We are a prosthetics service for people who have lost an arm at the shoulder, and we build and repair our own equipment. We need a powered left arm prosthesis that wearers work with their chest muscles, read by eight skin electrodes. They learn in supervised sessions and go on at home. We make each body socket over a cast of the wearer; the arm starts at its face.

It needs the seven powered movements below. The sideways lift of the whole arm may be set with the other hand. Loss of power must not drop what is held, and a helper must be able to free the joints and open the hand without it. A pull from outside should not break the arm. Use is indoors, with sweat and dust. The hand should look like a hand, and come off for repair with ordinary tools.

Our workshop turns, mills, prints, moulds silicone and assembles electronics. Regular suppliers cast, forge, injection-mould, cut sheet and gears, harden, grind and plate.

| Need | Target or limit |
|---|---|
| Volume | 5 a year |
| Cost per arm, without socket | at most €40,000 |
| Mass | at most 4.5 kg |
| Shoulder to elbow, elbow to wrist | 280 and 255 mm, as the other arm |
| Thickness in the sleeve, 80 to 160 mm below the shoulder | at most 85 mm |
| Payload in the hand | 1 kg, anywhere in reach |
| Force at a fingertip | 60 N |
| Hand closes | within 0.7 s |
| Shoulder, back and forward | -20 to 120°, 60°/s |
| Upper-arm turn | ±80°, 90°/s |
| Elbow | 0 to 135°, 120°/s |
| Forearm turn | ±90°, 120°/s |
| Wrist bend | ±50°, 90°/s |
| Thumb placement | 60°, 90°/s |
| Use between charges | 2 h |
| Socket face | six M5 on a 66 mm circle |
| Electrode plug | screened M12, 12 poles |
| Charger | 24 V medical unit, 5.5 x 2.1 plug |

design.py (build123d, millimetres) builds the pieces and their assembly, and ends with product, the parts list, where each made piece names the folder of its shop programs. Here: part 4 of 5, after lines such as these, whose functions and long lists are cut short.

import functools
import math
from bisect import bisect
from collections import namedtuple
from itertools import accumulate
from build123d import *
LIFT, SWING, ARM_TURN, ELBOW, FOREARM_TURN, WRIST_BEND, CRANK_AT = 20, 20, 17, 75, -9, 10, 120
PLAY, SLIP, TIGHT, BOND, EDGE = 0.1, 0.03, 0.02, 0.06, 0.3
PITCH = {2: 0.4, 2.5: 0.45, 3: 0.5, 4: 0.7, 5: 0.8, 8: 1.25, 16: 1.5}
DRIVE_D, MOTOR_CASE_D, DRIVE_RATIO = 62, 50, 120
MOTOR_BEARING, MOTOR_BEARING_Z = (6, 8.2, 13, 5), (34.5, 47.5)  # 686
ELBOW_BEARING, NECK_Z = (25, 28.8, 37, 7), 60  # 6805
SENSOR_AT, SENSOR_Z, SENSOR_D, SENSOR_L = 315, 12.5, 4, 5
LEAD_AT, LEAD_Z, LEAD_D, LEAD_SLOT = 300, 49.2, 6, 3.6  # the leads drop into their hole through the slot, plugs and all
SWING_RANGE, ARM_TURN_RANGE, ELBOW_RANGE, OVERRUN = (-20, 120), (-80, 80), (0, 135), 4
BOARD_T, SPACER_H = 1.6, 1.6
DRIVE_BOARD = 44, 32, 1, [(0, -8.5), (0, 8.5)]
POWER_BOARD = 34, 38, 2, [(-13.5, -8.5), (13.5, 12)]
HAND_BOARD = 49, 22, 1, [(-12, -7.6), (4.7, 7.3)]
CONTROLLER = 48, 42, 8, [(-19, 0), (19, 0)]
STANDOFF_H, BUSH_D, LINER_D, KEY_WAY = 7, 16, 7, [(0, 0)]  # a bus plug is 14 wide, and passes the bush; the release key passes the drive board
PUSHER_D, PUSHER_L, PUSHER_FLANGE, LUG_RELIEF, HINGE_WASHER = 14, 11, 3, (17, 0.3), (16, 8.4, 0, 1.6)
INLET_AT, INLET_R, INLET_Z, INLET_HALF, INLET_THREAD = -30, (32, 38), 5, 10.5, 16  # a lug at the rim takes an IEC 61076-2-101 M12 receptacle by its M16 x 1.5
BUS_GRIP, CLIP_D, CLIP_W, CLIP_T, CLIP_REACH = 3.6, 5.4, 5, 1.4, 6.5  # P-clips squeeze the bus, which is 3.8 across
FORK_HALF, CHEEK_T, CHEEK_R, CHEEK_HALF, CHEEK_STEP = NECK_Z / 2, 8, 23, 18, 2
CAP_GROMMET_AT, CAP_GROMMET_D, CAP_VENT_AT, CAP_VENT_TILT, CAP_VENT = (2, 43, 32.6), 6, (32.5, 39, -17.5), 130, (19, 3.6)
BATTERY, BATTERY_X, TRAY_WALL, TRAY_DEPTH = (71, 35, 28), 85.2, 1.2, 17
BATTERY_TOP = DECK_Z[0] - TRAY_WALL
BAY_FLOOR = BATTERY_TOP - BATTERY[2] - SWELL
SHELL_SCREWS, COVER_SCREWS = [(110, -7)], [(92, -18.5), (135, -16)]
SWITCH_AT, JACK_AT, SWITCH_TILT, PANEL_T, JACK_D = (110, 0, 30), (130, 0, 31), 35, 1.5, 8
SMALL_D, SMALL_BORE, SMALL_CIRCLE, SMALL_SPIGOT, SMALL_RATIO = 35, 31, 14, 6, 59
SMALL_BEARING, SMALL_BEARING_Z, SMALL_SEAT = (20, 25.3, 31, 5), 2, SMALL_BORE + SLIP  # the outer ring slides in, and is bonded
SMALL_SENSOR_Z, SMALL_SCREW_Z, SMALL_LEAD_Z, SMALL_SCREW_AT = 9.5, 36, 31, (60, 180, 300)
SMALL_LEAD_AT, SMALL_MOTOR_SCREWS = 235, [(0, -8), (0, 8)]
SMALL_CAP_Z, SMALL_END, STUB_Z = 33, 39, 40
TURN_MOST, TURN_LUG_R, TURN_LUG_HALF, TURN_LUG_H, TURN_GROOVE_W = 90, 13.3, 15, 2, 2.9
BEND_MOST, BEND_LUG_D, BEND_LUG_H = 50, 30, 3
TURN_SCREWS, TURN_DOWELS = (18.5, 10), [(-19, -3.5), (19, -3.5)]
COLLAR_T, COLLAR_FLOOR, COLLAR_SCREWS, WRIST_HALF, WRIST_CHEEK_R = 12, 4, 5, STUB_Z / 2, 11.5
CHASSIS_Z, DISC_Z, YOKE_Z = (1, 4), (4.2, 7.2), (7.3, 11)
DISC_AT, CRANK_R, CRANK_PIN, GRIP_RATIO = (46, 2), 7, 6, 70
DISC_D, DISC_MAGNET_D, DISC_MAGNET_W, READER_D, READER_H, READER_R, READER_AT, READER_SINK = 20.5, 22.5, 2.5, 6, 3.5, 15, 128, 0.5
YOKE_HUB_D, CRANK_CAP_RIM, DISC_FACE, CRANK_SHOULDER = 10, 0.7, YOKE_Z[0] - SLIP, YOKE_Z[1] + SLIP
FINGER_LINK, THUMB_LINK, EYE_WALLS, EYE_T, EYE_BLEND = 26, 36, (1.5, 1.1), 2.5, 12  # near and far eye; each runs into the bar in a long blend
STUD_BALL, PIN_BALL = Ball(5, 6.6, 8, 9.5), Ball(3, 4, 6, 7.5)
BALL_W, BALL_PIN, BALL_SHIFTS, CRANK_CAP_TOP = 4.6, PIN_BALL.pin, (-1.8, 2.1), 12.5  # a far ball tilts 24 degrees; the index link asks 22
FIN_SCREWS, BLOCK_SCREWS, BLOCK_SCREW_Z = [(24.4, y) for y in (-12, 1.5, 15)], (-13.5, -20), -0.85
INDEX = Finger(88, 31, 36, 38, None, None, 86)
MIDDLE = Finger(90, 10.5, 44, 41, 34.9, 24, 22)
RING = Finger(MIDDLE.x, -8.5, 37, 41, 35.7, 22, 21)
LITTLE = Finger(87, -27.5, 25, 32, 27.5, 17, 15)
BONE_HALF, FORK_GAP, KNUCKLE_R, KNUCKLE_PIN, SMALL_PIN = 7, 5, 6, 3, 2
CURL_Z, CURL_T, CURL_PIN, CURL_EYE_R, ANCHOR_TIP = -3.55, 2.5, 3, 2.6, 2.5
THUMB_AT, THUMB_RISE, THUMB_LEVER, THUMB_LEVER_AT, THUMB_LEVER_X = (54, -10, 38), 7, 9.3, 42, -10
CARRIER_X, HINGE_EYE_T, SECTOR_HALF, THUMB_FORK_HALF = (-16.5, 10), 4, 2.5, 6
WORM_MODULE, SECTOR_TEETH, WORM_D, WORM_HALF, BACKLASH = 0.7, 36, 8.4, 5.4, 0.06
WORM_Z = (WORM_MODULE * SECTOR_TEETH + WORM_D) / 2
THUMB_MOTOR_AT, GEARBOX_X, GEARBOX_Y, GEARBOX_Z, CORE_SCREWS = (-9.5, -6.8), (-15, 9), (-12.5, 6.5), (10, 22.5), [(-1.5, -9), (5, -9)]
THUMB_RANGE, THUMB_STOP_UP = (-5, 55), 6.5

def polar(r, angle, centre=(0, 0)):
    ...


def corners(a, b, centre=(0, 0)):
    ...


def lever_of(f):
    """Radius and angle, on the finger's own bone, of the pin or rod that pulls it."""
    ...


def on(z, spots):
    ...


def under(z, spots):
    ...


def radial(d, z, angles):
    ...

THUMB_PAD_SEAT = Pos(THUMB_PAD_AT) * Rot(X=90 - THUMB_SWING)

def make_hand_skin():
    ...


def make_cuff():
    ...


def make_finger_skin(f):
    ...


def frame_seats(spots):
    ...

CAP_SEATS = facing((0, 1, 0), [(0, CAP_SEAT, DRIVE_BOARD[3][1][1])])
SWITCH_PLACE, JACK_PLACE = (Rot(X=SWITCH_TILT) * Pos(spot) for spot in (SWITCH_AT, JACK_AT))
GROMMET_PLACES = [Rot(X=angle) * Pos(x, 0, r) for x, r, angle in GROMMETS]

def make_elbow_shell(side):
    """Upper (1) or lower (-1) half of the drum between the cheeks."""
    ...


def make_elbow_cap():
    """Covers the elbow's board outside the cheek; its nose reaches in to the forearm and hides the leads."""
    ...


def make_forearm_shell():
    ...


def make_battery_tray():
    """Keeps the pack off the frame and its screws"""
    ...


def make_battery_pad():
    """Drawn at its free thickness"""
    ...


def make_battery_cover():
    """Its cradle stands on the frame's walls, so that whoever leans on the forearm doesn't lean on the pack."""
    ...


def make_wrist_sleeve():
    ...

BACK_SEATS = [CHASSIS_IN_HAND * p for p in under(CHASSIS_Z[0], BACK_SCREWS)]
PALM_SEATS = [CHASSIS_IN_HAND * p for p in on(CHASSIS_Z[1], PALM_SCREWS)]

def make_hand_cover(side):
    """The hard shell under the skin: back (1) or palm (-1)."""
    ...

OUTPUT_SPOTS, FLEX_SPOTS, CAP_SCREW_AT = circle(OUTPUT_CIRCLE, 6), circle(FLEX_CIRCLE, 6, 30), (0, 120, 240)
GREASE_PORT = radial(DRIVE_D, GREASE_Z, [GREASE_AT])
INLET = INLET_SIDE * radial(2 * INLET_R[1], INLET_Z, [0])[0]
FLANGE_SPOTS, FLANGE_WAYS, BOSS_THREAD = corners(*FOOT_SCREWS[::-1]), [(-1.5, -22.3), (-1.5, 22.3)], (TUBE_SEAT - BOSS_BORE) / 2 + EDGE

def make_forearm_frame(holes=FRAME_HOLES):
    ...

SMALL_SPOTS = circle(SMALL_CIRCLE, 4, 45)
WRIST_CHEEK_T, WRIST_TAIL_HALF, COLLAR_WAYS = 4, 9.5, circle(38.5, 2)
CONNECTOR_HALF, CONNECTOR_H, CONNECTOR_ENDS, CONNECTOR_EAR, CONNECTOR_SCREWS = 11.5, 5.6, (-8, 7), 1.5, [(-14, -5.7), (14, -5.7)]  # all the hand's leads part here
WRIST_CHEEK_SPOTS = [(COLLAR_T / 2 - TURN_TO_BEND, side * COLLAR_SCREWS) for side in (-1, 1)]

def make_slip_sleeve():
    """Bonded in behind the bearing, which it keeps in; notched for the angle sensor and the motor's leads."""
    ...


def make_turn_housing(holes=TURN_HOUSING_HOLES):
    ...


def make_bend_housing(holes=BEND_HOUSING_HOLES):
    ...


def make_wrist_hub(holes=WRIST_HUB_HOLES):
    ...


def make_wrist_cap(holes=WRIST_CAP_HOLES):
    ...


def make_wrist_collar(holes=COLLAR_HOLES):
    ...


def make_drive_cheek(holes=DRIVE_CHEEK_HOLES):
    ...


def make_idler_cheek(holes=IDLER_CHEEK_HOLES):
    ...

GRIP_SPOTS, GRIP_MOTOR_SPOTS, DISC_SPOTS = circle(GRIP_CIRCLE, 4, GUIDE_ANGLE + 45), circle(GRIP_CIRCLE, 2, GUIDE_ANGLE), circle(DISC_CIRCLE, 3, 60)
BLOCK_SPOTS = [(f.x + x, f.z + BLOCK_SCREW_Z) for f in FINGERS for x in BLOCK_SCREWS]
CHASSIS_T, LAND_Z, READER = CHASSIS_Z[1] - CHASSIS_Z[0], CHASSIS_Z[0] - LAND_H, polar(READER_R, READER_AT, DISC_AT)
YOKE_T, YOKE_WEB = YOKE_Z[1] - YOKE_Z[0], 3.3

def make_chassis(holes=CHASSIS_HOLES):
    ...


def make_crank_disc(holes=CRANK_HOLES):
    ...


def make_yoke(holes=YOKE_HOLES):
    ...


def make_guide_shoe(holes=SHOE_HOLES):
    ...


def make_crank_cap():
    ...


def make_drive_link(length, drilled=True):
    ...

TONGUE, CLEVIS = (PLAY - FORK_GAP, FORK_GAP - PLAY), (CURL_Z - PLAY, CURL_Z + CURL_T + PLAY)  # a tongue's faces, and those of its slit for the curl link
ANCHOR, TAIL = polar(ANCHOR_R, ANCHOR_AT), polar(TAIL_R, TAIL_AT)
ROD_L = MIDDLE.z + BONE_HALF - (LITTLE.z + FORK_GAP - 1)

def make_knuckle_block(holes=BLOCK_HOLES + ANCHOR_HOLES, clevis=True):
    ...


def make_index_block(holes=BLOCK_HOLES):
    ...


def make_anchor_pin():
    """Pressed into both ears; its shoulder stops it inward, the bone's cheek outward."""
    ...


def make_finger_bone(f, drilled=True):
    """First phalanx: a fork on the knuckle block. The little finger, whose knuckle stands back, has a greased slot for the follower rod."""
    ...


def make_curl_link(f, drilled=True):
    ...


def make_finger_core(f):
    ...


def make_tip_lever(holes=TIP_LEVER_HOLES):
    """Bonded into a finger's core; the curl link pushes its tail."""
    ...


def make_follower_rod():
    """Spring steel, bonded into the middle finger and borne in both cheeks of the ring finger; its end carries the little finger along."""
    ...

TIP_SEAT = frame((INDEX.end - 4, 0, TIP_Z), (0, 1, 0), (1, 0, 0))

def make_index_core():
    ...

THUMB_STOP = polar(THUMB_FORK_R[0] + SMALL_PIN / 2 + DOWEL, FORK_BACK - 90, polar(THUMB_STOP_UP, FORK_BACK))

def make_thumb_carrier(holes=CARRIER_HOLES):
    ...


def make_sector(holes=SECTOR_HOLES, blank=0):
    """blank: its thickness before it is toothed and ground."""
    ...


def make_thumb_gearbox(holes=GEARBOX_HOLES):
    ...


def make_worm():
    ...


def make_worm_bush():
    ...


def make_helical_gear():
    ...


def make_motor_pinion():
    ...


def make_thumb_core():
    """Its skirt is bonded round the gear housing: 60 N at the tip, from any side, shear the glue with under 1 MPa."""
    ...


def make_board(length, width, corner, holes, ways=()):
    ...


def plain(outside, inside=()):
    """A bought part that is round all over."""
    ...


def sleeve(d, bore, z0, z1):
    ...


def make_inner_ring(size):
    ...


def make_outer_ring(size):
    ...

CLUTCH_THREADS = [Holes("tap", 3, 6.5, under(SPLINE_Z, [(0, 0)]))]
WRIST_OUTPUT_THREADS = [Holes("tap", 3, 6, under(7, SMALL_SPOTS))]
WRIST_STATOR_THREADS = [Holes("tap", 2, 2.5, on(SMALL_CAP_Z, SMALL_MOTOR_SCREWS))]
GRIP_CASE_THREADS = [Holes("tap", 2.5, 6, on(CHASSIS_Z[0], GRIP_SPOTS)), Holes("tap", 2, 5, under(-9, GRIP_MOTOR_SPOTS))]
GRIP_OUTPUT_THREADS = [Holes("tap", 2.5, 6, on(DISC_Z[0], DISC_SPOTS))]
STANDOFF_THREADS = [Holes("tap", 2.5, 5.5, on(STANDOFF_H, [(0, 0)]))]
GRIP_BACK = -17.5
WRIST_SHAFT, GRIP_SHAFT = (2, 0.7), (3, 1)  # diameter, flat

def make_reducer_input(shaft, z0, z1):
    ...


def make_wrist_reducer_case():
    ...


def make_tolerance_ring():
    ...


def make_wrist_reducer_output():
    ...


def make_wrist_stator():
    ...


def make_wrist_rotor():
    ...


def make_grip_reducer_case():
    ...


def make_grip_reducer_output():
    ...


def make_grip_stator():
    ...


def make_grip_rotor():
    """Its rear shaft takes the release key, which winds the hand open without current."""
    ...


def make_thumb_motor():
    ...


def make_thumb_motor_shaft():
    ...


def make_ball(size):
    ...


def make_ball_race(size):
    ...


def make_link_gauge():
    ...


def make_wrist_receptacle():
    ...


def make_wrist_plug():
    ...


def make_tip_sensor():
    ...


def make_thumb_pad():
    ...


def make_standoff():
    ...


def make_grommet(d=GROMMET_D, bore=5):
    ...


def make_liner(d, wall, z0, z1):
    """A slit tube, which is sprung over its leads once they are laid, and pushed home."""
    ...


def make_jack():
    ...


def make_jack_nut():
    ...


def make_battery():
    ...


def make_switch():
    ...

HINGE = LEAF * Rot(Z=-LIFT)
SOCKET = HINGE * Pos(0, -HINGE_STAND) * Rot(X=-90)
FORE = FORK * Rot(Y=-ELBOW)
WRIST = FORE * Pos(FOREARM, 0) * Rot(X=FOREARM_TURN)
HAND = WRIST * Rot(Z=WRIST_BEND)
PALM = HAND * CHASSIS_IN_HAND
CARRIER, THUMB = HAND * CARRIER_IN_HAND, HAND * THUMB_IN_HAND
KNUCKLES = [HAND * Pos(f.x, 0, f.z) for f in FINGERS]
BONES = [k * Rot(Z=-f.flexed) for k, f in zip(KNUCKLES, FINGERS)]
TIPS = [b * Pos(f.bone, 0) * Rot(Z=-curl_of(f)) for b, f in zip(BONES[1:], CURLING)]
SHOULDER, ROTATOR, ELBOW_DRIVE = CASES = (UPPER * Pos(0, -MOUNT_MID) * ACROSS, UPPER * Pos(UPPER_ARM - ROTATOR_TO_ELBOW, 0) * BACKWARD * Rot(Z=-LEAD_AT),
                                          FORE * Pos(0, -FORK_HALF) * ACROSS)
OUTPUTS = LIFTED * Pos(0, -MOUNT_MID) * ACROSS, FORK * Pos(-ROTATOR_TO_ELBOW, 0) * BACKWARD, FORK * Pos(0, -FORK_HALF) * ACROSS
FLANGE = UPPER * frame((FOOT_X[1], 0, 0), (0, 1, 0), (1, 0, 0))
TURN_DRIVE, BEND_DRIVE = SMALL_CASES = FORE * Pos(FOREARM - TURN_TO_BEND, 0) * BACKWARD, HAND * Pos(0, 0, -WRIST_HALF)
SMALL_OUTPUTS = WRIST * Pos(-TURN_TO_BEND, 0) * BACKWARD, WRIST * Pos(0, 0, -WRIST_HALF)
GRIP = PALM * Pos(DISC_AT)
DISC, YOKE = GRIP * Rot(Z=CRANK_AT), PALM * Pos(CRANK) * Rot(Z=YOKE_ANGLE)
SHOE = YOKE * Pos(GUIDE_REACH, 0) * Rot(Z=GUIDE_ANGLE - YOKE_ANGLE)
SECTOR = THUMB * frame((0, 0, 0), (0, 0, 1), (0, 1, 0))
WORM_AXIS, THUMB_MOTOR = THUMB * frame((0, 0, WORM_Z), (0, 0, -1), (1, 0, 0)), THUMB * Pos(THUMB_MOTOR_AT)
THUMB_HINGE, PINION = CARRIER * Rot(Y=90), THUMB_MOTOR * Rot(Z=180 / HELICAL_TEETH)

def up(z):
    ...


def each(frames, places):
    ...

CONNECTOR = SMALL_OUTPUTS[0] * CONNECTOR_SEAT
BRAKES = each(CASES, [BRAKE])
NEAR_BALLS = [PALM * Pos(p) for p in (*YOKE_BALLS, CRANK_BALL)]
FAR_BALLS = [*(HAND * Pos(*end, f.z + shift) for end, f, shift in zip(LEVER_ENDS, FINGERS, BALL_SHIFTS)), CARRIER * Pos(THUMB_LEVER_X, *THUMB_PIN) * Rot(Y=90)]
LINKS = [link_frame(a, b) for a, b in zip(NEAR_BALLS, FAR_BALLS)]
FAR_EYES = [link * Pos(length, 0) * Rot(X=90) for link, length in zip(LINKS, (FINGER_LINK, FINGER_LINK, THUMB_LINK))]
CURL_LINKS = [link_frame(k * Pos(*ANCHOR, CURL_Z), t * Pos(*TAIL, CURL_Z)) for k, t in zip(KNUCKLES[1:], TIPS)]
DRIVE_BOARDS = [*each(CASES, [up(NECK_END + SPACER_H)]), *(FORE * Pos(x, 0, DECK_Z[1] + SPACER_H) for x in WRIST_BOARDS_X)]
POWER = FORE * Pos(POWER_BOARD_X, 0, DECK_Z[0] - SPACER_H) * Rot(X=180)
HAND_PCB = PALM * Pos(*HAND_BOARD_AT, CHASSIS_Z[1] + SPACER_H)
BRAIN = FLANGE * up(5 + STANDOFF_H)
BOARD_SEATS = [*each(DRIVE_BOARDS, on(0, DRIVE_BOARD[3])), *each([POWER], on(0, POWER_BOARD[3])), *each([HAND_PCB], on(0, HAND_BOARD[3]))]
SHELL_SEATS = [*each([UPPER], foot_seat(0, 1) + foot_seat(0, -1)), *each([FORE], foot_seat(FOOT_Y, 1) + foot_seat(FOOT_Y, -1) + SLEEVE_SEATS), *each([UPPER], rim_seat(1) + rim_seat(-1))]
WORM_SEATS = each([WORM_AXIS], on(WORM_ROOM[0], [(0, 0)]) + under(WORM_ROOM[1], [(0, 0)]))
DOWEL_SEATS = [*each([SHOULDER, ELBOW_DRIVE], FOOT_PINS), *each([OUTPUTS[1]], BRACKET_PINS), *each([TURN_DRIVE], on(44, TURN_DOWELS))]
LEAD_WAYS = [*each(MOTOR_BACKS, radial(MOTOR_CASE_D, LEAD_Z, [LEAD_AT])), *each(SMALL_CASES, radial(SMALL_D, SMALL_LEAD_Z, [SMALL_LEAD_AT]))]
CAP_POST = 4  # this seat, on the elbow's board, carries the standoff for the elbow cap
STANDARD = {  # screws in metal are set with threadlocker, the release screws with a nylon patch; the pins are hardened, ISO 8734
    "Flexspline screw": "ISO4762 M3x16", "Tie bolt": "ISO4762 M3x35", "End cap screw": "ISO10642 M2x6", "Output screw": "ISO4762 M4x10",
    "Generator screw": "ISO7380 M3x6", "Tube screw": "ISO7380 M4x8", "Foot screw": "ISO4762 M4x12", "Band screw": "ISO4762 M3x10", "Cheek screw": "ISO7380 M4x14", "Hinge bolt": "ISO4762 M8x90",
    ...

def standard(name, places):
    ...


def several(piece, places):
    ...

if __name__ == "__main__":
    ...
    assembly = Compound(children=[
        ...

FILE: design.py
        OUTPUTS[2] * up(NECK_Z) * make_outer_ring(ELBOW_BEARING),  # Elbow bearing outer-1
        FORE * make_elbow_shell(1),  # Upper elbow shell-1
        FORE * make_elbow_shell(-1),  # Lower elbow shell-1
        FORE * make_elbow_cap(),  # Elbow cap-1
        FORE * Pos(CAP_GROMMET_AT) * make_grommet(CAP_GROMMET_D, BUS_GRIP),  # Cap grommet-1
        *standard("Elbow cap screw", each([FORE], each(CAP_SEATS, [up(1.5)]))),  # Elbow cap screw

        FORE * make_forearm_frame(),  # Forearm frame-1
        FORE * make_forearm_shell(),  # Forearm shell-1
        FORE * make_battery_cover(),  # Battery cover-1
        FORE * make_wrist_sleeve(),  # Wrist sleeve-1
        *standard("Shell screw", each(SHELL_SEATS, [up(1.5)])),  # Shell screw
        *standard("Cover screw", each([FORE], each(frame_seats(SHELL_SCREWS) + frame_seats(COVER_SCREWS), [up(1.5)]))),  # Cover screw
        FORE * Pos(BATTERY_X, 0, BATTERY_TOP) * make_battery_tray(),  # Battery tray-1
        FORE * Pos(BATTERY_X, 0, BATTERY_TOP - BATTERY[2] / 2) * make_battery(),  # Battery-1
        FORE * Pos(BATTERY_X, 0, BAY_FLOOR) * make_battery_pad(),  # Battery pad-1
        FORE * SWITCH_PLACE * make_switch(),  # Power switch-1
        FORE * JACK_PLACE * make_jack(),  # Charging jack-1
        FORE * JACK_PLACE * up(-PANEL_T) * Rot(X=180) * make_jack_nut(),  # Jack nut-1
        FORE * GROMMET_PLACES[0] * make_grommet(),  # Top grommet-1
        FORE * GROMMET_PLACES[1] * make_grommet(),  # Side grommet-1
        *several(make_liner(BUSH_D, 0.4, 0, 5), each([FLANGE], on(0, FLANGE_WAYS))),  # Cable bush
        *several(make_liner(LINER_D, 0.3, -COLLAR_T, 0), [SMALL_OUTPUTS[0] * Rot(Z=a) * Pos(COLLAR_WAYS[1]) for a in (180, 0)]),  # Cable liner
        *several(make_liner(LEAD_D, 0.4, -2, -0.3), LEAD_WAYS),  # Lead liner

        *several(make_board(*DRIVE_BOARD, KEY_WAY), DRIVE_BOARDS),  # Drive board
        POWER * make_board(*POWER_BOARD),  # Power board-1
        HAND_PCB * make_board(*HAND_BOARD),  # Hand board-1
        BRAIN * make_board(*CONTROLLER),  # Controller board-1
        *several(sleeve(5, 2.7, -SPACER_H, 0), BOARD_SEATS),  # Spacer
        *standard("Board screw", each(BOARD_SEATS[:CAP_POST] + BOARD_SEATS[CAP_POST + 1:], [up(BOARD_T)])),  # Board screw
        *several(make_standoff(), each([FLANGE], on(5, CONTROLLER[3])) + [BOARD_SEATS[CAP_POST] * up(BOARD_T)]),  # Standoff
        *standard("Controller screw", each([BRAIN], on(BOARD_T, CONTROLLER[3]))),  # Controller screw

        TURN_DRIVE * make_turn_housing(),  # Turn housing-1
        BEND_DRIVE * make_bend_housing(),  # Bend housing-1
        *standard("Turn housing screw", each([TURN_DRIVE], under(STUB_Z, corners(*TURN_SCREWS)))),  # Turn housing screw
        *several(make_wrist_hub(), SMALL_OUTPUTS),  # Wrist hub
        *several(make_inner_ring(SMALL_BEARING), each(SMALL_OUTPUTS, [up(SMALL_BEARING_Z)])),  # Wrist bearing inner
        *several(make_outer_ring(SMALL_BEARING), each(SMALL_CASES, [up(SMALL_BEARING_Z)])),  # Wrist bearing outer
        *several(make_slip_sleeve(), SMALL_CASES),  # Slip sleeve
        *several(make_tolerance_ring(), SMALL_CASES),  # Tolerance ring
        *several(make_wrist_reducer_case(), SMALL_CASES),  # Wrist reducer case
        *several(make_wrist_reducer_output(), SMALL_OUTPUTS),  # Wrist reducer output
        *several(make_reducer_input(WRIST_SHAFT, 14.4, 21), SMALL_CASES),  # Wrist reducer input
        *several(sleeve(27, 24 + BOND, 8, 11), SMALL_OUTPUTS),  # Wrist magnet ring
        *several(make_wrist_stator(), SMALL_CASES),  # Wrist stator
        *several(make_wrist_rotor(), SMALL_CASES),  # Wrist rotor
        *several(make_wrist_cap(), SMALL_CASES),  # Wrist cap
        *standard("Wrist motor screw", each(SMALL_CASES, on(SMALL_END, SMALL_MOTOR_SCREWS))),  # Wrist motor screw
        *standard("Wrist housing screw", each(SMALL_CASES, radial(SMALL_D, SMALL_SCREW_Z, SMALL_SCREW_AT))),  # Wrist housing screw
        *standard("Wrist output screw", each(SMALL_OUTPUTS, under(-COLLAR_FLOOR, SMALL_SPOTS))),  # Wrist output screw
        SMALL_OUTPUTS[0] * make_wrist_collar(),  # Wrist collar-1
        CONNECTOR * make_wrist_receptacle(),  # Wrist receptacle-1
        CONNECTOR * make_wrist_plug(),  # Wrist plug-1
        *standard("Connector screw", each([CONNECTOR], on(CONNECTOR_EAR, CONNECTOR_SCREWS))),  # Connector screw
        SMALL_OUTPUTS[1] * make_drive_cheek(),  # Drive cheek-1
        SMALL_OUTPUTS[1] * up(STUB_Z) * make_idler_cheek(),  # Idler cheek-1
        *standard("Wrist cheek screw", each([SMALL_OUTPUTS[1]], under(-WRIST_CHEEK_T, WRIST_CHEEK_SPOTS) + on(STUB_Z + WRIST_CHEEK_T, WRIST_CHEEK_SPOTS))),  # Wrist cheek screw
        BEND_DRIVE * up(STUB_Z) * make_inner_ring(MOTOR_BEARING),  # Idler bearing inner-1
        SMALL_OUTPUTS[1] * up(STUB_Z) * make_outer_ring(MOTOR_BEARING),  # Idler bearing outer-1

        PALM * make_chassis(),  # Hand chassis-1
        *standard("Chassis screw", each([PALM], on(CHASSIS_Z[1], FIN_SCREWS))),  # Chassis screw
        GRIP * make_grip_reducer_case(),  # Grip reducer case-1
        DISC * make_grip_reducer_output(),  # Grip reducer output-1
        GRIP * make_reducer_input(GRIP_SHAFT, -9, -3.4),  # Grip reducer input-1
        GRIP * make_grip_stator(),  # Grip stator-1
        GRIP * make_grip_rotor(),  # Grip rotor-1
        *standard("Grip reducer screw", each([GRIP], on(CHASSIS_Z[1], GRIP_SPOTS))),  # Grip reducer screw
        *standard("Grip motor screw", each([GRIP], under(GRIP_BACK, GRIP_MOTOR_SPOTS))),  # Grip motor screw
        DISC * make_crank_disc(),  # Crank disc-1
        DISC * sleeve(DISC_MAGNET_D, DISC_D, DISC_Z[0], DISC_Z[0] + DISC_MAGNET_W),  # Crank magnet ring-1
        PALM * Pos(*READER, CHASSIS_Z[1] - READER_SINK) * plain([(READER_D, 0, READER_H)]),  # Crank sensor-1
        *standard("Disc screw", each([DISC], on(DISC_Z[1], DISC_SPOTS))),  # Disc screw
        DISC * Pos(CRANK_R, 0, CRANK_SHOULDER) * make_crank_cap(),  # Crank cap-1
        *standard("Crank screw", [NEAR_BALLS[2] * up(BALL_W / 2)]),  # Crank screw
        YOKE * make_yoke(),  # Yoke-1
        *standard("Guide pin", [SHOE * up(YOKE_Z[0] + YOKE_WEB - 6)]),  # Guide pin
        SHOE * make_guide_shoe(),  # Guide shoe-1
        *standard("Yoke screw", each(NEAR_BALLS[:2], [up(BALL_W / 2)])),  # Yoke screw
        *several(make_drive_link(FINGER_LINK), LINKS[:2]),  # Finger link
        LINKS[2] * make_drive_link(THUMB_LINK),  # Thumb link-1
        *several(make_link_gauge(), LINKS[:2]),  # Link gauge
        *several(make_ball(STUD_BALL), NEAR_BALLS),  # Stud ball
        *several(make_ball_race(STUD_BALL), LINKS),  # Stud race
        *several(make_ball(PIN_BALL), FAR_BALLS),  # Link ball
        *several(make_ball_race(PIN_BALL), FAR_EYES),  # Link race

        KNUCKLES[0] * make_index_block(),  # Index block-1
        *several(make_knuckle_block(), KNUCKLES[1:]),  # Knuckle block
        *standard("Block screw", each([PALM], on(CHASSIS_Z[1], BLOCK_SPOTS))),  # Block screw
        *standard("Knuckle pin", each(BONES, [up(-BONE_HALF)])),  # Knuckle pin
        BONES[0] * make_finger_bone(INDEX),  # Index bone-1
        BONES[1] * make_finger_bone(MIDDLE),  # Middle bone-1
        BONES[2] * make_finger_bone(RING),  # Ring bone-1
        BONES[3] * make_finger_bone(LITTLE),  # Little bone-1
        BONES[0] * make_index_core(),  # Index core-1
        *several(make_tip_lever(), TIPS),  # Tip lever
        TIPS[0] * make_finger_core(MIDDLE),  # Middle core-1
        TIPS[1] * make_finger_core(RING),  # Ring core-1
        TIPS[2] * make_finger_core(LITTLE),  # Little core-1
        CURL_LINKS[0] * make_curl_link(MIDDLE),  # Middle curl link-1
        CURL_LINKS[1] * make_curl_link(RING),  # Ring curl link-1
        CURL_LINKS[2] * make_curl_link(LITTLE),  # Little curl link-1
        *standard("Joint pin", each(TIPS, [up(-BONE_HALF)])),  # Joint pin
        *several(make_anchor_pin(), each(KNUCKLES[1:], on(0, [ANCHOR]))),  # Anchor pin
        *standard("Tail pin", each(TIPS, on(TONGUE[0], [TAIL]))),  # Tail pin
        *standard("Lever pin", [FAR_BALLS[0] * up(-BONE_HALF - BALL_SHIFTS[0])]),  # Lever pin
        FAR_BALLS[1] * up(BONE_HALF - BALL_SHIFTS[1] - ROD_L) * make_follower_rod(),  # Follower rod-1
        BONES[0] * TIP_SEAT * make_tip_sensor(),  # Fingertip sensor-1

        CARRIER * make_thumb_carrier(),  # Thumb carrier-1
        *standard("Carrier pin", [THUMB_HINGE * up(CARRIER_X[0] - HINGE_EYE_T)]),  # Carrier pin
        *standard("Carrier lever pin", [FAR_BALLS[2] * up(CARRIER_X[0] - THUMB_LEVER_X)]),  # Carrier lever pin
        SECTOR * make_sector(),  # Worm sector-1
        THUMB * make_thumb_gearbox(),  # Thumb gear housing-1
        *standard("Thumb pin", [SECTOR * up(-5)]),  # Thumb pin
        *standard("Thumb stop pin", each([SECTOR], on(-SECTOR_HALF, [THUMB_STOP]))),  # Thumb stop pin
        *several(make_worm_bush(), WORM_SEATS),  # Worm bush
        WORM_AXIS * make_worm(),  # Worm-1
        *standard("Worm shaft", [WORM_AXIS * up(GEARBOX_X[0])]),  # Worm shaft
        WORM_AXIS * up(THUMB_MOTOR_AT[0]) * make_helical_gear(),  # Helical gear-1
        PINION * up(WORM_Z) * make_motor_pinion(),  # Motor pinion-1
        THUMB_MOTOR * make_thumb_motor(),  # Thumb motor-1
        PINION * make_thumb_motor_shaft(),  # Thumb motor shaft-1
        THUMB * make_thumb_core(),  # Thumb core-1
        THUMB * THUMB_PAD_SEAT * make_thumb_pad(),  # Thumb pad-1
        *standard("Thumb screw", each([THUMB], under(GEARBOX_Z[0], CORE_SCREWS))),  # Thumb screw

        HAND * make_hand_cover(1),  # Back cover-1
        HAND * make_hand_cover(-1),  # Palm cover-1
        *standard("Hand cover screw", each([HAND], each(BACK_SEATS + PALM_SEATS, [up(1.5)]))),  # Hand cover screw
        WRIST * make_cuff(),  # Glove cuff-1
        HAND * make_hand_skin(),  # Hand skin-1
        BONES[0] * make_finger_skin(INDEX),  # Index skin-1
        BONES[1] * make_finger_skin(MIDDLE),  # Middle skin-1
        BONES[2] * make_finger_skin(RING),  # Ring skin-1
        BONES[3] * make_finger_skin(LITTLE),  # Little skin-1
    ])

    # ======== Pieces

    BRIGHT, DARK, WHITE, CREAM, PALE, MILKY = "polished aluminium", "dark grey anodised aluminium", "#f0eee0 paint", "#d9d3b4 paint", "#e6e1cf plastic", "#dedac8 translucent silicone"
    MADE = {
        ("aluminium 6061-T6", BRIGHT): "Socket plate, Bearing ring, Gear ring, Motor housing, End cap, Tube flange, Crown, Forearm frame, Turn housing, "
                                       "Bend housing, Slip sleeve, Wrist cap, Wrist collar, Shoulder motor housing, Shoulder end cap",
        ("aluminium 7075-T6", BRIGHT): "Output hub, Clamp disc, Drive mount, Elbow bracket, Inner cheek, Outer cheek, Wrist hub, Drive cheek, Idler cheek, "
                                       "Finger link, Thumb link, Index block, Knuckle block, Tip lever, Thumb carrier, Thumb gear housing",
        ("aluminium 7075-T6", DARK): "Hinge leaf, Hand chassis, Index bone, Middle bone",
        ("aluminium 6061-T6", "#d2a728 anodised aluminium"): "Band",
        ("aluminium 6061-T6", CREAM): "Arm tube",
        ("stainless steel 303", "stainless steel"): "Motor shaft, Shoulder motor shaft",
        ("stainless steel 17-4PH", "stainless steel"): "Pusher sleeve, Ring bone, Little bone",  # hardened
        ("alloy steel 42CrMo4", "steel"): "Crank disc, Crank cap, Anchor pin, Motor pinion, Worm, Worm sector",
        ("phosphor bronze", "bronze"): "Friction washer, Clutch seat, Brake shoe, Yoke, Guide shoe, Worm bush, Helical gear, Middle curl link, Ring curl link, Little curl link",
        ("spring steel", "steel"): "Brake spring",
        ("foam", "dark grey foam"): "Battery pad",
        ("stainless spring steel 301", "stainless steel"): "Follower rod",
        ("ABS", CREAM): "Front shoulder cover, Rear shoulder cover",
        ("resin", WHITE): "Upper elbow shell, Lower elbow shell, Elbow cap, Forearm shell, Wrist sleeve",
        ("resin", "black plastic"): "Battery cover, Battery tray",
        ("resin", PALE): "Back cover, Palm cover, Index core, Middle core, Ring core, Little core",
        ("ABS", PALE): "Thumb core",
        ("silicone", MILKY): "Glove cuff, Hand skin, Index skin, Middle skin, Ring skin, Little skin",
        ("FR4", "green"): "Drive board, Power board, Hand board, Controller board",
    }
    UNITS = {  # what is bought: its parts and their grams
        "flat strain wave gear set, size 17, 120:1, 27 Nm mean, 37 Nm peak": {"Circular spline": 42, "Flexspline": 18, "Wave generator": 40},  # its ring is made to order: stock is 60 across
        "frameless brushless motor 45 x 14 with Hall sensors, 14.8 V, 0.28 Nm at 5 A": {"Stator": 59, "Rotor": 39},
        "frameless brushless motor 45 x 18 with Hall sensors, 14.8 V, 0.28 Nm at 3.4 A": {"Shoulder stator": 81, "Shoulder rotor": 60},
        "roller no-back clutch 24 x 6, holds 1 Nm": {"Clutch case": 15, "Clutch core": 7},
        "greased crossed roller bearing 35 x 46 x 5": {"Output bearing inner": 11, "Output bearing outer": 13},
        "greased crossed roller bearing 20 x 31 x 5": {"Wrist bearing inner": 7, "Wrist bearing outer": 8},
        "cycloidal reducer 59:1 with planetary first stage and no-back clutch, 2 Nm rated, 5 Nm peak, holds 10 Nm": {"Wrist reducer case": 24, "Wrist reducer output": 14, "Wrist reducer input": 2},
        "outer-rotor brushless motor 23 x 12, 14 poles, Hall sensors, 14.8 V, 0.05 Nm at 4 A": {"Wrist stator": 13, "Wrist rotor": 9},
        "flat cycloidal reducer 36 x 10, 70:1, with no-back clutch, 4 Nm": {"Grip reducer case": 38, "Grip reducer output": 13, "Grip reducer input": 2},
        "pancake brushless motor 36 x 8.5 with Hall sensors and rear shaft, 14.8 V, 0.05 Nm at 1.5 A": {"Grip stator": 32, "Grip rotor": 14},
        "coreless DC gear motor 12 mm, 41 long, 20:1, with encoder, 15 V, 0.05 Nm at 540 rpm": {"Thumb motor": 21, "Thumb motor shaft": 1},
        "spherical plain bearing 3 x 7.5 x 4.6": {"Link ball": 0.6, "Link race": 0.4},  # made to order: stock starts at 3 x 10
        "spherical plain bearing 5 x 9.5 x 4.6": {"Stud ball": 0.9, "Stud race": 0.45},  # made to order too
        "tolerance ring 28 x 29 x 8, slips at 4 Nm": {"Tolerance ring": 1.1},
        "steel shim 35 x 39, picked from 0.15 to 0.3 in steps of 0.01": {"Inner shim": 0.35},
        "steel shim 42 x 46, picked from 0.15 to 0.3 in steps of 0.01": {"Outer shim": 0.4},
        "semiconductor strain gauge, sealed half bridge 2 x 1 kilohm, 3.3 V": {"Link gauge": 0.05},
        "keyed crimp receptacle, 2 x 10 poles at 2 mm, 3 A a contact": {"Wrist receptacle": 2},
        "keyed crimp plug with catch, 2 x 10 poles at 2 mm, 3 A a contact": {"Wrist plug": 2},
        "encoder magnet ring 37 x 41.5 x 4": {"Magnet ring": 5},
        "encoder magnet ring 24 x 27 x 3": {"Wrist magnet ring": 2},
        "encoder magnet ring 20.5 x 22.5 x 2.5": {"Crank magnet ring": 1},
        "magnetic absolute encoder read head, side-reading, 6 mm, 3.3 V": {"Crank sensor": 0.3},
        "magnetic absolute encoder read head, 4 mm, 3.3 V": {"Angle sensor": 0.3},
        "fingertip force sensor with amplifier, 3.3 V": {"Fingertip sensor": 1.5},
        "lithium polymer battery pack 14.8 V 1.5 Ah 20 A with protection and balancing board, which reads its thermistor": {"Battery": 165},
        "rocker switch 15 x 10, 24 V 3 A": {"Power switch": 3},
        "screened M12 panel receptacle, 12 poles, mounting thread M16 x 1.5": {"Electrode socket": 18},
        "panel nut M8 x 1": {"Jack nut": 0.6},
        "eight nested disc springs DIN 2093 20 x 8.2 x 1, 8.55 free, 10.4 kN at 8.14": {"Disc spring pack": 16},
        "split rubber grommet 11 x 5, yellow": {"Top grommet": 0.6},
        "split rubber grommet 11 x 5, black": {"Side grommet": 0.6},
        "split rubber grommet 6 x 3.6, black": {"Cap grommet": 0.2},
        "nylon P-clip 3.6, black": {"Cable clip": 0.15},
        "nylon edge strip 5 x 0.4, 20 long": {"Edge liner": 0.05},
        "wave spring 10.5 x 12.8, 1.2 free, 10 N at 0.6": {"Wave spring": 0.06},
        "slit nylon tube 16 x 0.4, 5 long": {"Cable bush": 0.1},
        "slit nylon tube 6 x 0.4, 1.7 long": {"Lead liner": 0.01},
        "slit nylon tube 7 x 0.3, 12 long": {"Cable liner": 0.08},
        "rubber stem bumper 9 x 2, black": {"Thumb pad": 0.2},
        "cable tie 1.8, black": {"Cable tie": 0.05},
        "heat-shrink sleeve 4.8, 6 long, black": {"Lead sleeve": 0.05},
        "nylon spacer 2.7 x 5 x 1.6": {"Spacer": 0.05},
        "brass hexagon standoff M2.5 x 7, male and female": {"Standoff": 1},
    }
    pieces = {name: {"folder": name.lower().replace(" ", "_"), "material": material, "finish": finish} for (material, finish), names in MADE.items() for name in names.split(", ")}
    pieces |= {name: {"bought": unit, "grams": grams, "material": "steel", "finish": "steel"} for unit, parts in UNITS.items() for name, grams in parts.items()}
    pieces |= {name: {"bought": size} for name, size in (STANDARD | {"Generator washer": "ISO7089 M3", "Hinge washer": "ISO7089 M8", "Hinge nut": "ISO7040 M8",
                                                                     "Output seal": "ORING 39x1.5", "Charging jack": "JACK 5.5x2.1"}).items()}
    pieces |= {f"{name} bearing {ring}": {"bought": f"BEARING {size}"} for name, size in (("Motor", 686), ("Idler", 686), ("Elbow", 6805)) for ring in ("inner", "outer")}
    for name, material, finish in (("Top grommet", "rubber", "#d8b418 rubber"), ("Side grommet", "rubber", "black rubber"), ("Spacer", "PA6", "white plastic"),
                                   ("Fingertip sensor", "PC", "#23242c plastic"), ("Angle sensor", "PA6", "black plastic"), ("Power switch", "PA6", "black plastic"),
                                   ("Battery", "PVC", "blue plastic"), ("Stator", "steel", "copper"), ("Wrist stator", "steel", "copper"), ("Thumb motor", "steel", "blackened steel"),
                                   ("Shoulder stator", "steel", "copper"), ("Cable bush", "PA6", "white plastic"), ("Cable liner", "PA6", "white plastic"), ("Lead liner", "PA6", "white plastic"),
                                   ("Thumb pad", "rubber", "black rubber"), ("Cable tie", "PA6", "black plastic"), ("Lead sleeve", "LDPE", "black plastic"),
                                   ("Cap grommet", "rubber", "black rubber"), ("Cable clip", "PA6", "black plastic"), ("Edge liner", "PA6", "black plastic"),
                                   ("Wrist receptacle", "PA6", "black plastic"), ("Wrist plug", "PA6", "black plastic"), ("Link gauge", "PA6", "#b8792a plastic"),
                                   ("Grease screw", "steel", "blackened steel"), ("Crank sensor", "PA6", "black plastic"), ("Standoff", "brass", "brass"), ("Electrode socket", "brass", "nickel"), ("Jack nut", "brass", "nickel")):
        pieces[name] |= {"material": material, "finish": finish}


    def at(place, x=0, y=0, z=0):
        return [round(v, 4) for v in (place * Pos(x, y, z)).position]


    def way(place, x=0, y=0, z=1):
        return [round(v, 6) for v in ((place * Pos(x, y, z)).position - place.position).normalized()]


    for name, holes in (("Wrist reducer output", WRIST_OUTPUT_THREADS), ("Wrist stator", WRIST_STATOR_THREADS),
                        ("Grip reducer case", GRIP_CASE_THREADS), ("Grip reducer output", GRIP_OUTPUT_THREADS), ("Standoff", STANDOFF_THREADS), ("Clutch core", CLUTCH_THREADS)):
        pieces[name]["threads"] = [{"male": False, "d": h.d, "pitch": PITCH[h.d], "from": at(p), "to": at(p, z=-h.depth)} for h in holes for p in h.places]
    pieces["Standoff"]["threads"].append({"male": True, "d": 2.5, "pitch": PITCH[2.5], "from": [0, 0, 0], "to": [0, 0, -6]})
    pieces["Electrode socket"]["threads"] = [{"male": True, "d": INLET_THREAD, "pitch": PITCH[INLET_THREAD], "from": [0, 0, 0], "to": [0, 0, -8]}]
    pieces["Jack nut"]["threads"] = [{"male": False, "d": JACK_D, "pitch": 1, "from": [0, 0, 0], "to": [0, 0, 2]}]

    # ======== Bodies

    TWO_LENGTHS = "Motor housing", "Stator", "Rotor", "Motor shaft", "End cap"  # the shoulder has its own, rotator and elbow share theirs


    def copies(names, k=0):
        """The k-th set of copies: "Gear ring, 6 Tie bolt" with k = 1 is Gear ring-2 and Tie bolt-7 to 12."""
        out = []
        for item in names.split(", "):
            if item in TWO_LENGTHS:
                item = f"{item}-{k}" if k else f"Shoulder {item.lower()}-1"
            count, name = item.split(" ", 1) if item[0].isdigit() else (1, item)
            out += [item] if item[-1].isdigit() else [f"{name}-{k * int(count) + i + 1}" for i in range(int(count))]
        return out


    def board_screws(k):
        """The screws of the k-th board on spacers."""
        return [f"Board screw-{seat + (seat < CAP_POST)}" if seat != CAP_POST else "Standoff-3" for seat in (2 * k, 2 * k + 1)]


    LARGE_CASE = ("Output bearing outer, Bearing ring, Output seal, Gear ring, Circular spline, Clutch case, Motor housing, Stator, 2 Motor bearing outer, Wave spring, End cap, 3 End cap screw, "
                  "Outer shim, Grease screw, Clutch seat, Brake shoe, Brake spring, Release screw, 6 Tie bolt, Angle sensor, Lead liner, Drive board, 2 Spacer")
    LARGE_OUTPUT = "Output hub, Clamp disc, Magnet ring, Flexspline, 6 Flexspline screw, 3 Flexspline dowel, 6 Output screw, Output bearing inner, Inner shim"
    LARGE_ROTOR = "Motor shaft, Rotor, Clutch core, Wave generator, Generator washer, Generator screw, 2 Motor bearing inner"
    SMALL_CASE = "Wrist bearing outer, Slip sleeve, Tolerance ring, Wrist reducer case, Wrist stator, Wrist cap, 2 Wrist motor screw, 3 Wrist housing screw"
    SMALL_OUTPUT = "Wrist hub, Wrist bearing inner, Wrist reducer output, Wrist magnet ring, 4 Wrist output screw"
    DIGITS = ("index", "middle", "ring", "little")
    bodies = {
        "socket": copies("Socket plate, Electrode socket, 2 Friction washer, Hinge bolt, Pusher sleeve, 4 Disc spring pack, 2 Hinge washer, Hinge nut"),
        "shoulder": copies(f"Hinge leaf, 2 Stop pin, {LARGE_OUTPUT}"),
        "upper arm": copies(f"Arm tube, 12 Tube screw, {LARGE_CASE}, Drive mount, 4 Foot screw, 2 Dowel, Tube flange, Band, Crown, 6 Band screw, Front shoulder cover, Rear shoulder cover, 2 Shell screw, "
                            "Shell screw-7, Shell screw-8, Cable tie-2, Cable tie-3, Edge liner, Cable clip, Clip screw, 2 Cable bush, Controller board, 2 Standoff, 2 Controller screw")
                     + copies(LARGE_CASE, 1) + board_screws(0) + board_screws(1),
        "elbow fork": copies("Elbow bracket, Inner cheek, Outer cheek, 6 Cheek screw, Dowel-5, Dowel-6, Elbow bearing outer, Cable tie, Lead sleeve, Cable clip-2, Clip screw-2, "
                             "Stop pin-3, Stop pin-4, Stop pin-5") + copies(LARGE_OUTPUT, 1) + copies(LARGE_OUTPUT, 2),
        "forearm": copies(f"Forearm frame, Elbow bearing inner, Upper elbow shell, Lower elbow shell, Elbow cap, Elbow cap screw, Forearm shell, Battery cover, Wrist sleeve, "
                          f"6 Cover screw, Battery, Power switch, Top grommet, Side grommet, Power board, Turn housing, 4 Turn housing screw, {SMALL_CASE}, Angle sensor-4, Lead liner-4, "
                          "Battery tray, Battery pad, Cap grommet, Charging jack, Jack nut, Dowel-7, Dowel-8, Drive board-4, Drive board-5")
                   + copies(f"{LARGE_CASE}, 2 Shell screw", 2) + copies("Drive mount, 4 Foot screw, 2 Dowel, 2 Shell screw, 6 Spacer", 1)
                   + [screw for k in (2, 3, 4, 5) for screw in board_screws(k)],
        "wrist": copies(f"Wrist collar, Drive cheek, Idler cheek, 4 Wrist cheek screw, Idler bearing outer, 2 Cable liner, Glove cuff, {SMALL_OUTPUT}, "
                        "Wrist receptacle, Wrist plug, 2 Connector screw") + copies(SMALL_OUTPUT, 1),
        "palm": copies("Hand chassis, Bend housing, Idler bearing inner, Angle sensor-5, Lead liner-5, 3 Chassis screw, Grip reducer case, Grip stator, 4 Grip reducer screw, 2 Grip motor screw, "
                       "Index block, 3 Knuckle block, 8 Block screw, 3 Anchor pin, Crank sensor, Hand board, Back cover, Palm cover, 4 Hand cover screw, Hand skin")
                + copies(SMALL_CASE, 1) + copies("2 Spacer", 6) + board_screws(6),
        "shoulder rotor": copies(LARGE_ROTOR), "arm turn rotor": copies(LARGE_ROTOR, 1), "elbow rotor": copies(LARGE_ROTOR, 2),
        "forearm turn rotor": copies("Wrist rotor, Wrist reducer input"), "wrist bend rotor": copies("Wrist rotor, Wrist reducer input", 1),
        "grip rotor": copies("Grip rotor, Grip reducer input"),
        "crank": copies("Crank disc, Crank magnet ring, Grip reducer output, 3 Disc screw, Crank cap, Crank screw, Stud ball-3"),
        "yoke": copies("Yoke, Guide pin, 2 Yoke screw, 2 Stud ball"),
        "shoe": copies("Guide shoe"),
        "index link": copies("Finger link, Link gauge, Stud race, Link race"),
        "middle link": copies("Finger link, Link gauge, Stud race, Link race", 1),
        "thumb link": copies("Thumb link-1, Stud race, Link race", 2),
        "index": copies("Index bone, Index core, Index skin, Fingertip sensor, Knuckle pin-1, Lever pin, Link ball-1"),
        "middle": copies("Middle bone, Middle skin, Knuckle pin-2, Joint pin-1, Follower rod, Link ball-2"),
        "ring": copies("Ring bone, Ring skin, Knuckle pin-3, Joint pin-2"),
        "little": copies("Little bone, Little skin, Knuckle pin-4, Joint pin-3"),
        **{f"{name} tip": copies(f"{name.title()} core-1, Tip lever, Tail pin", k) for k, name in enumerate(DIGITS[1:])},
        **{f"{name} curl link": copies(f"{name.title()} curl link") for name in DIGITS[1:]},
        "thumb carrier": copies("Thumb carrier, Carrier pin, Carrier lever pin, Worm sector, Thumb stop pin, Link ball-3"),
        "thumb": copies("Thumb gear housing, 2 Worm bush, Thumb pin, Thumb motor, Thumb core, Thumb pad, 2 Thumb screw"),
        "worm": copies("Worm, Worm shaft, Helical gear-1"),
        "thumb pinion": copies("Thumb motor shaft, Motor pinion"),
    }

    joins = [[*copies(pair, k), how] for pair, how, sets in (
        ("Clutch seat, Motor housing", "glue", 3), ("Stator, Motor housing", "glue", 3), ("Rotor, Motor shaft", "glue", 3), ("Magnet ring, Clamp disc", "glue", 3),
        ("Angle sensor, Gear ring", "glue", 3), ("Angle sensor-4, Turn housing", "glue", 1), ("Angle sensor-5, Bend housing", "glue", 1),
        ("Lead liner, Motor housing", "glue", 3), ("Lead liner-4, Turn housing", "glue", 1), ("Lead liner-5, Bend housing", "glue", 1),
        ("Output bearing inner, Output hub", "press", 3), ("Wrist bearing inner, Wrist hub", "press", 2),
        ("Wrist bearing outer, Turn housing", "glue", 1), ("Wrist bearing outer-2, Bend housing", "glue", 1),
        ("Cable bush, Tube flange-1", "glue", 2), ("Elbow bearing outer, Outer cheek", "press", 1), ("Elbow bearing inner, End cap-2", "press", 1),
        ("Cable liner, Wrist collar-1", "glue", 2), ("Battery tray, Forearm frame", "glue", 1),
        ("Power switch, Forearm shell", "snap", 1), ("Top grommet, Forearm shell", "press", 1), ("Side grommet, Forearm shell", "press", 1),
        ("Wrist magnet ring, Wrist reducer output", "glue", 2), ("Wrist rotor, Wrist reducer input", "glue", 2), ("Grip rotor, Grip reducer input", "glue", 1),
        ("Idler bearing outer, Idler cheek", "press", 1), ("Idler bearing inner, Wrist cap-2", "press", 1), ("Guide pin, Yoke", "press", 1),
        ("Stud race, Finger link", "press", 2), ("Link race, Finger link", "press", 2), ("Link gauge, Finger link", "glue", 2),
        ("Stud race-3, Thumb link", "press", 1), ("Link race-3, Thumb link", "press", 1),
        ("Link ball-1, Lever pin", "press", 1), ("Link ball-2, Follower rod", "glue", 1), ("Link ball-3, Carrier lever pin", "press", 1),
        ("Slip sleeve, Turn housing", "glue", 1), ("Slip sleeve-2, Bend housing", "glue", 1),
        ("Tolerance ring, Slip sleeve", "press", 2), ("Wrist reducer case, Tolerance ring", "press", 2), ("Wrist plug, Wrist receptacle", "snap", 1),
        ("Edge liner, Band", "glue", 1), ("Cap grommet, Elbow cap", "snap", 1), ("Battery pad, Battery cover", "glue", 1),
        ("Lever pin, Index bone", "press", 1), ("Follower rod, Middle bone", "glue", 1), ("Index core, Index bone", "glue", 1), ("Fingertip sensor, Index core", "glue", 1),
        ("Index skin, Index core", "press", 1),  # stretched on, and drawn as stretched
        ("Carrier pin, Thumb carrier", "press", 1), ("Carrier pin, Worm sector", "press", 1), ("Carrier lever pin, Thumb carrier", "press", 1),
        ("Thumb pin, Thumb gear housing", "press", 1), ("Worm shaft, Worm", "press", 1), ("Worm shaft, Helical gear-1", "press", 1),
        ("Worm bush, Thumb gear housing-1", "press", 2), ("Thumb stop pin, Worm sector", "press", 1), ("Thumb core, Thumb gear housing", "glue", 1),
        ("Crank magnet ring, Crank disc", "glue", 1), ("Crank sensor, Hand chassis", "glue", 1), ("Thumb pad, Thumb core", "glue", 1),
        ("Thumb motor shaft, Motor pinion", "glue", 1), ("Thumb motor, Thumb core", "glue", 1)) for k in range(sets)]
    joins += [[f"Flexspline dowel-{k + 1}", f"Output hub-{k // 3 + 1}", "press"] for k in range(9)]
    joins += [[pin, seat, "press"] for k, seat in enumerate(copies("2 Drive mount, Elbow bracket, Turn housing")) for pin in copies("2 Dowel", k)]
    joins += [[pin, seat, "press"] for pin, seat in zip(copies("5 Stop pin"), copies("Hinge leaf, Hinge leaf, Elbow bracket, Inner cheek, Inner cheek"))]
    joins += [[f"Motor bearing inner-{k + 1}", *copies("Motor shaft", k // 2), "press"] for k in range(6)]
    joins += [[f"Knuckle pin-{k + 1}", f"{name.title()} bone-1", "press"] for k, name in enumerate(DIGITS)]
    joins += [[skin, "Hand skin-1", "glue"] for skin in copies("Glove cuff, Index skin, Middle skin, Ring skin, Little skin")]
    for k, name in enumerate(DIGITS[1:], 1):
        joins += [[f"Joint pin-{k}", f"{name.title()} bone-1", "press"], [f"Tip lever-{k}", f"{name.title()} core-1", "glue"],
                  [f"Tail pin-{k}", f"Tip lever-{k}", "press"], [f"Anchor pin-{k}", f"Knuckle block-{k}", "press"]]

    # ======== Motion


    def joint(name, on_body, moves, place, kind="hinge", **words):
        return {"name": name, "type": kind, "on": on_body, "moves": moves, "at": at(place), "axis": way(place), **words}


    def loop(a, b, place, **words):
        return {"between": [a, b], "at": at(place), "axis": way(place), **words}


    OVER, PULLS = Rot(X=180), ("index link", "middle link", "thumb link")
    GEARED = [  # axis, the body that carries its motor, the drive, rotor turns for one of the axis, the reducer's two ends
        ("shoulder", "upper arm", SHOULDER, -DRIVE_RATIO, copies("Wave generator, Flexspline")),
        ("arm turn", "upper arm", ROTATOR, DRIVE_RATIO, copies("Wave generator, Flexspline", 1)),
        ("elbow", "forearm", ELBOW_DRIVE, -DRIVE_RATIO, copies("Wave generator, Flexspline", 2)),
        ("forearm turn", "forearm", TURN_DRIVE, SMALL_RATIO, copies("Wrist reducer input, Wrist reducer output")),
        ("wrist bend", "palm", BEND_DRIVE, SMALL_RATIO, copies("Wrist reducer input, Wrist reducer output", 1)),
        ("grip", "palm", GRIP, -GRIP_RATIO, copies("Grip reducer input, Grip reducer output")),
    ]
    joints = [
        joint("lift", "socket", "shoulder", HINGE, range=[-LIFT, 90 - LIFT], holds_by=["Friction washer-1", "Hinge leaf-1"]),
        joint("shoulder", "shoulder", "upper arm", SHOULDER * up(5.5) * OVER, range=[end - SWING for end in SWING_RANGE]),
        joint("arm turn", "upper arm", "elbow fork", ROTATOR * up(5.5) * OVER, range=[end - ARM_TURN for end in ARM_TURN_RANGE]),
        joint("elbow", "elbow fork", "forearm", ELBOW_DRIVE * up(FORK_HALF) * OVER, range=[end - ELBOW for end in ELBOW_RANGE]),
        joint("forearm turn", "forearm", "wrist", TURN_DRIVE * OVER, range=[-TURN_MOST - FOREARM_TURN, TURN_MOST - FOREARM_TURN]),
        joint("wrist bend", "wrist", "palm", HAND, range=[-BEND_MOST - WRIST_BEND, BEND_MOST - WRIST_BEND]),
        joint("grip", "palm", "crank", GRIP, range=[-100 - CRANK_AT, 240 - CRANK_AT]),  # from fingertip grip, through open, to side grip
        joint("thumb swing", "palm", "thumb carrier", THUMB_HINGE),
        joint("thumb", "thumb carrier", "thumb", SECTOR, range=list(THUMB_RANGE)),
        *(joint(f"{name} rotor", carrier, f"{name} rotor", place) for name, carrier, place, _, _ in GEARED),
        joint("worm", "thumb", "worm", WORM_AXIS),
        joint("thumb pinion", "thumb", "thumb pinion", THUMB_MOTOR * up(GEARBOX_Z[1])),
        joint("yoke", "crank", "yoke", YOKE * up(sum(YOKE_Z) / 2)),
        joint("shoe", "palm", "shoe", SHOE * up(sum(DISC_Z) / 2) * Rot(Y=90), "slide"),
        *(joint(name, "palm", name, place) for name, place in zip(DIGITS, KNUCKLES)),
        *(joint(name, bearer, name, place, "ball") for name, bearer, place in zip(PULLS, ("index", "middle", "crank"), FAR_BALLS[:2] + NEAR_BALLS[2:])),
        *(joint(f"{name} tip", name, f"{name} tip", place) for name, place in zip(DIGITS[1:], TIPS)),
        *(joint(f"{name} curl link", "palm", f"{name} curl link", place) for name, place in zip(DIGITS[1:], CURL_LINKS)),
    ]
    loops = [
        loop("shoe", "yoke", SHOE * up(sum(DISC_Z) / 2)),
        *(loop(a, b, place, type="ball") for a, b, place in zip(PULLS, ("yoke", "yoke", "thumb carrier"), NEAR_BALLS[:2] + FAR_BALLS[2:])),
        loop("ring", "middle", BONES[2] * Pos(polar(*lever_of(RING)))),
        loop("little", "middle", BONES[3] * Pos(polar(*lever_of(LITTLE))), type="slot", along=way(BONES[3], *polar(1, lever_of(LITTLE)[1]), 0)),
        *(loop(f"{name} curl link", f"{name} tip", place * Pos(*TAIL, CURL_Z + CURL_T / 2)) for name, place in zip(DIGITS[1:], TIPS)),
    ]
    couples = [
        *({"follows": f"{name} rotor", "drive": name, "ratio": ratio, "between": pair, "unit": True} for name, _, _, ratio, pair in GEARED),
        {"follows": "worm", "drive": "thumb", "ratio": SECTOR_TEETH, "between": ["Worm-1", "Worm sector-1"]},
        {"follows": "thumb pinion", "drive": "worm", "ratio": 1, "between": ["Motor pinion-1", "Helical gear-1"]},
    ]
    drives = [  # motor torque x ratio x efficiency: 0.28 (elbow 0.2) x 120 x 0.75, 0.05 x 59 x 0.7, 0.05 x 70 x 0.8, 0.05 x 36 x 0.33; speeds at light load
        # Each brake is a no-back clutch, so the free swing of a walking arm is driven, not let go
        # The gauges on the finger links read each pull whatever the crank's leverage, at dead centre too: with the crank's absolute angle they stop it
        # at 70 N on the fingers, and open the hand when a push from outside passes that. What is left of the motor's current is the thumb's, and is held to 70 N.
        # The thumb's motor only places the thumb, and finds its zero at the stop pin; the crank presses in both grips, against the locked worm.
        # The hand board counts the full grips, and keeps the count without current; at 50,000 thumb carrier and middle link are replaced.
        {"joint": "shoulder", "by": copies("Stator, Rotor"), "rated": 25, "peak": 27, "speed": 60, "brake": True},
        {"joint": "arm turn", "by": copies("Stator, Rotor", 1), "rated": 8, "peak": 18, "speed": 90, "brake": True},
        {"joint": "elbow", "by": copies("Stator, Rotor", 2), "rated": 18, "peak": 27, "speed": 120, "brake": True},
        {"joint": "forearm turn", "by": copies("Wrist stator, Wrist rotor"), "rated": 1.5, "peak": 2.5, "speed": 120, "brake": True},
        {"joint": "wrist bend", "by": copies("Wrist stator, Wrist rotor", 1), "rated": 2, "peak": 2.5, "speed": 90, "brake": True},
        {"joint": "grip", "by": copies("Grip stator, Grip rotor"), "rated": 2.8, "peak": 4, "speed": 340, "brake": True},
        {"joint": "thumb", "by": copies("Thumb motor, Thumb motor shaft"), "rated": 0.6, "peak": 1, "speed": 90},
    ]

    # ======== Order of assembly


    def put(names, place, side=1, k=0, travel=70, **words):
        """One step for each item of names, coming in along the place's z."""
        return [{"put": [item] if item[0] == "@" else [c for part in item.split(" + ") for c in copies(part, k)], "from": way(place, z=side), "travel": travel, **words}
                for item in names.split(", ")]


    def put_each(name, places, first=1):
        return [step for i, place in enumerate(places, first) for step in put(f"{name}-{i}", place, travel=45)]


    def group(name, *steps):
        return [{"group": name, "steps": [step for run in steps for step in run]}]


    def board_steps(name, k, place):
        return put(", ".join(["2 Spacer", name, *board_screws(k)]), place, k=k, travel=30)


    def dowels(k):
        return put_each("Dowel", DOWEL_SEATS[2 * k:2 * k + 2], 2 * k + 1)


    def large_drive(name, k, mount):
        """The mount goes over the bare motor housing, before there is a lead or a screw in its way.
        Both bearings are pressed on the motor's shaft on the bench, with its other end on the anvil; their outer rings slide into housing and cap."""
        case = CASES[k]
        front, rear = (f"Motor bearing outer-{n} + Motor bearing inner-{n}" for n in (2 * k + 1, 2 * k + 2))
        return group(
            name, put("Bearing ring, Output seal, Output bearing outer + Output bearing inner, Outer shim", case, k=k), put("Inner shim, Output hub", case, -1, k),
            put("3 Flexspline dowel, Clamp disc, Magnet ring, Gear ring, Flexspline, 6 Flexspline screw, Circular spline", case, k=k),
            group(f"{name} brake", group(f"{name} clutch", put("Clutch seat, Clutch case + Clutch core", case, k=k)),
                  put(f"Motor housing, @{name} clutch, Wave generator, Generator washer, Generator screw", case, -1, k), put("Brake shoe, Brake spring, Release screw", BRAKES[k], k=k)),
            put(f"@{name} brake, {mount}, 6 Tie bolt, Stator", case, k=k), put("Lead liner", LEAD_WAYS[k], k=k),
            group(f"{name} shaft", put(f"Motor shaft, Rotor, {rear}", case, k=k), put(front, case, -1)),
            put(f"@{name} shaft, Wave spring, End cap", case, k=k),
            put_each("End cap screw", each([case], radial(0, 0, CAP_SCREW_AT)), 3 * k + 1),
            put("Angle sensor", case * radial(0, 0, [SENSOR_AT])[0], k=k), put("Grease screw", case * GREASE_PORT[0], k=k))


    def small_drive(name, k, housing, *last):
        """The hub is pressed in while the housing is still empty, with a tube under the bearing's inner ring."""
        case = SMALL_CASES[k]
        return group(
            name, put(f"{housing}, Wrist bearing outer + Wrist bearing inner", case, k=k), put("Wrist hub", case, -1, k), put("Slip sleeve, Tolerance ring", case, k=k),
            group(f"{name} reducer", put("Wrist reducer case + Wrist reducer output + Wrist reducer input, Wrist magnet ring", case, -1, k)),
            group(f"{name} motor", put("Wrist cap, Wrist stator + Wrist rotor", case, -1, k), put("2 Wrist motor screw", case, k=k)),
            put(f"@{name} reducer, @{name} motor", case), put_each("Wrist housing screw", each([case], radial(0, 0, SMALL_SCREW_AT)), 3 * k + 1),
            put(f"Angle sensor-{k + 4}, Lead liner-{k + 4}", LEAD_WAYS[k + 3]), *last)


    def link_steps(name, k, link):
        return group(name, put(f"{link}, Stud race + Stud ball", LINKS[k], k=k), put("Link race + Link ball", FAR_EYES[k], k=k))


    def finger_steps(k):
        name, bone, tip = DIGITS[k].title(), BONES[k], TIPS[k - 1]
        return group(
            f"{DIGITS[k]} finger", put(f"Knuckle block-{k}, {name} curl link", CURL_LINKS[k - 1] * ALONG), put(f"Anchor pin-{k}", bone, -1),
            put(f"{name} bone", CURL_LINKS[k - 1] * ALONG), put(f"Knuckle pin-{k + 1}", bone),
            put(f"Tip lever-{k}", bone * ALONG), put(f"Joint pin-{k}, Tail pin-{k}", tip, -1), put(f"{name} core", tip * ALONG))


    ALONG = Rot(Y=90)
    order = [
        *put("Socket plate", SOCKET), *put("Electrode socket", SOCKET * INLET),
        {"put": copies("Pusher sleeve"), "path": [[PUSHER_L * v for v in way(HINGE)], [30 * v for v in way(SOCKET)]]},
        *group("shoulder unit",
               large_drive("shoulder drive", 0, "Drive mount-1"), group("leaf", put("Hinge leaf, 2 Stop pin", SHOULDER)),
               put("@shoulder drive, @leaf, 6 Output screw", SHOULDER, -1), board_steps("Drive board", 0, SHOULDER),
               dowels(0), group("flange", put("Tube flange, 2 Cable bush", FLANGE, -1)), put("@flange, 4 Foot screw, 2 Standoff", FLANGE)),
        *put("2 Friction washer, @shoulder unit", SOCKET, travel=120), *put("Hinge washer-1, Disc spring pack-2, Disc spring pack-1, Hinge bolt", HINGE, travel=100),
        *put("Disc spring pack-3, Disc spring pack-4, Hinge washer-2, Hinge nut", HINGE, -1),

        # The electrode lead and the shoulder's bus pass the flange's bushes and are plugged into the controller before it is screwed down.
        # The rotator's bus is drawn through the tube, and plugged in before the rotator closes it.
        *put("Controller board, 2 Controller screw, Arm tube", FLANGE),
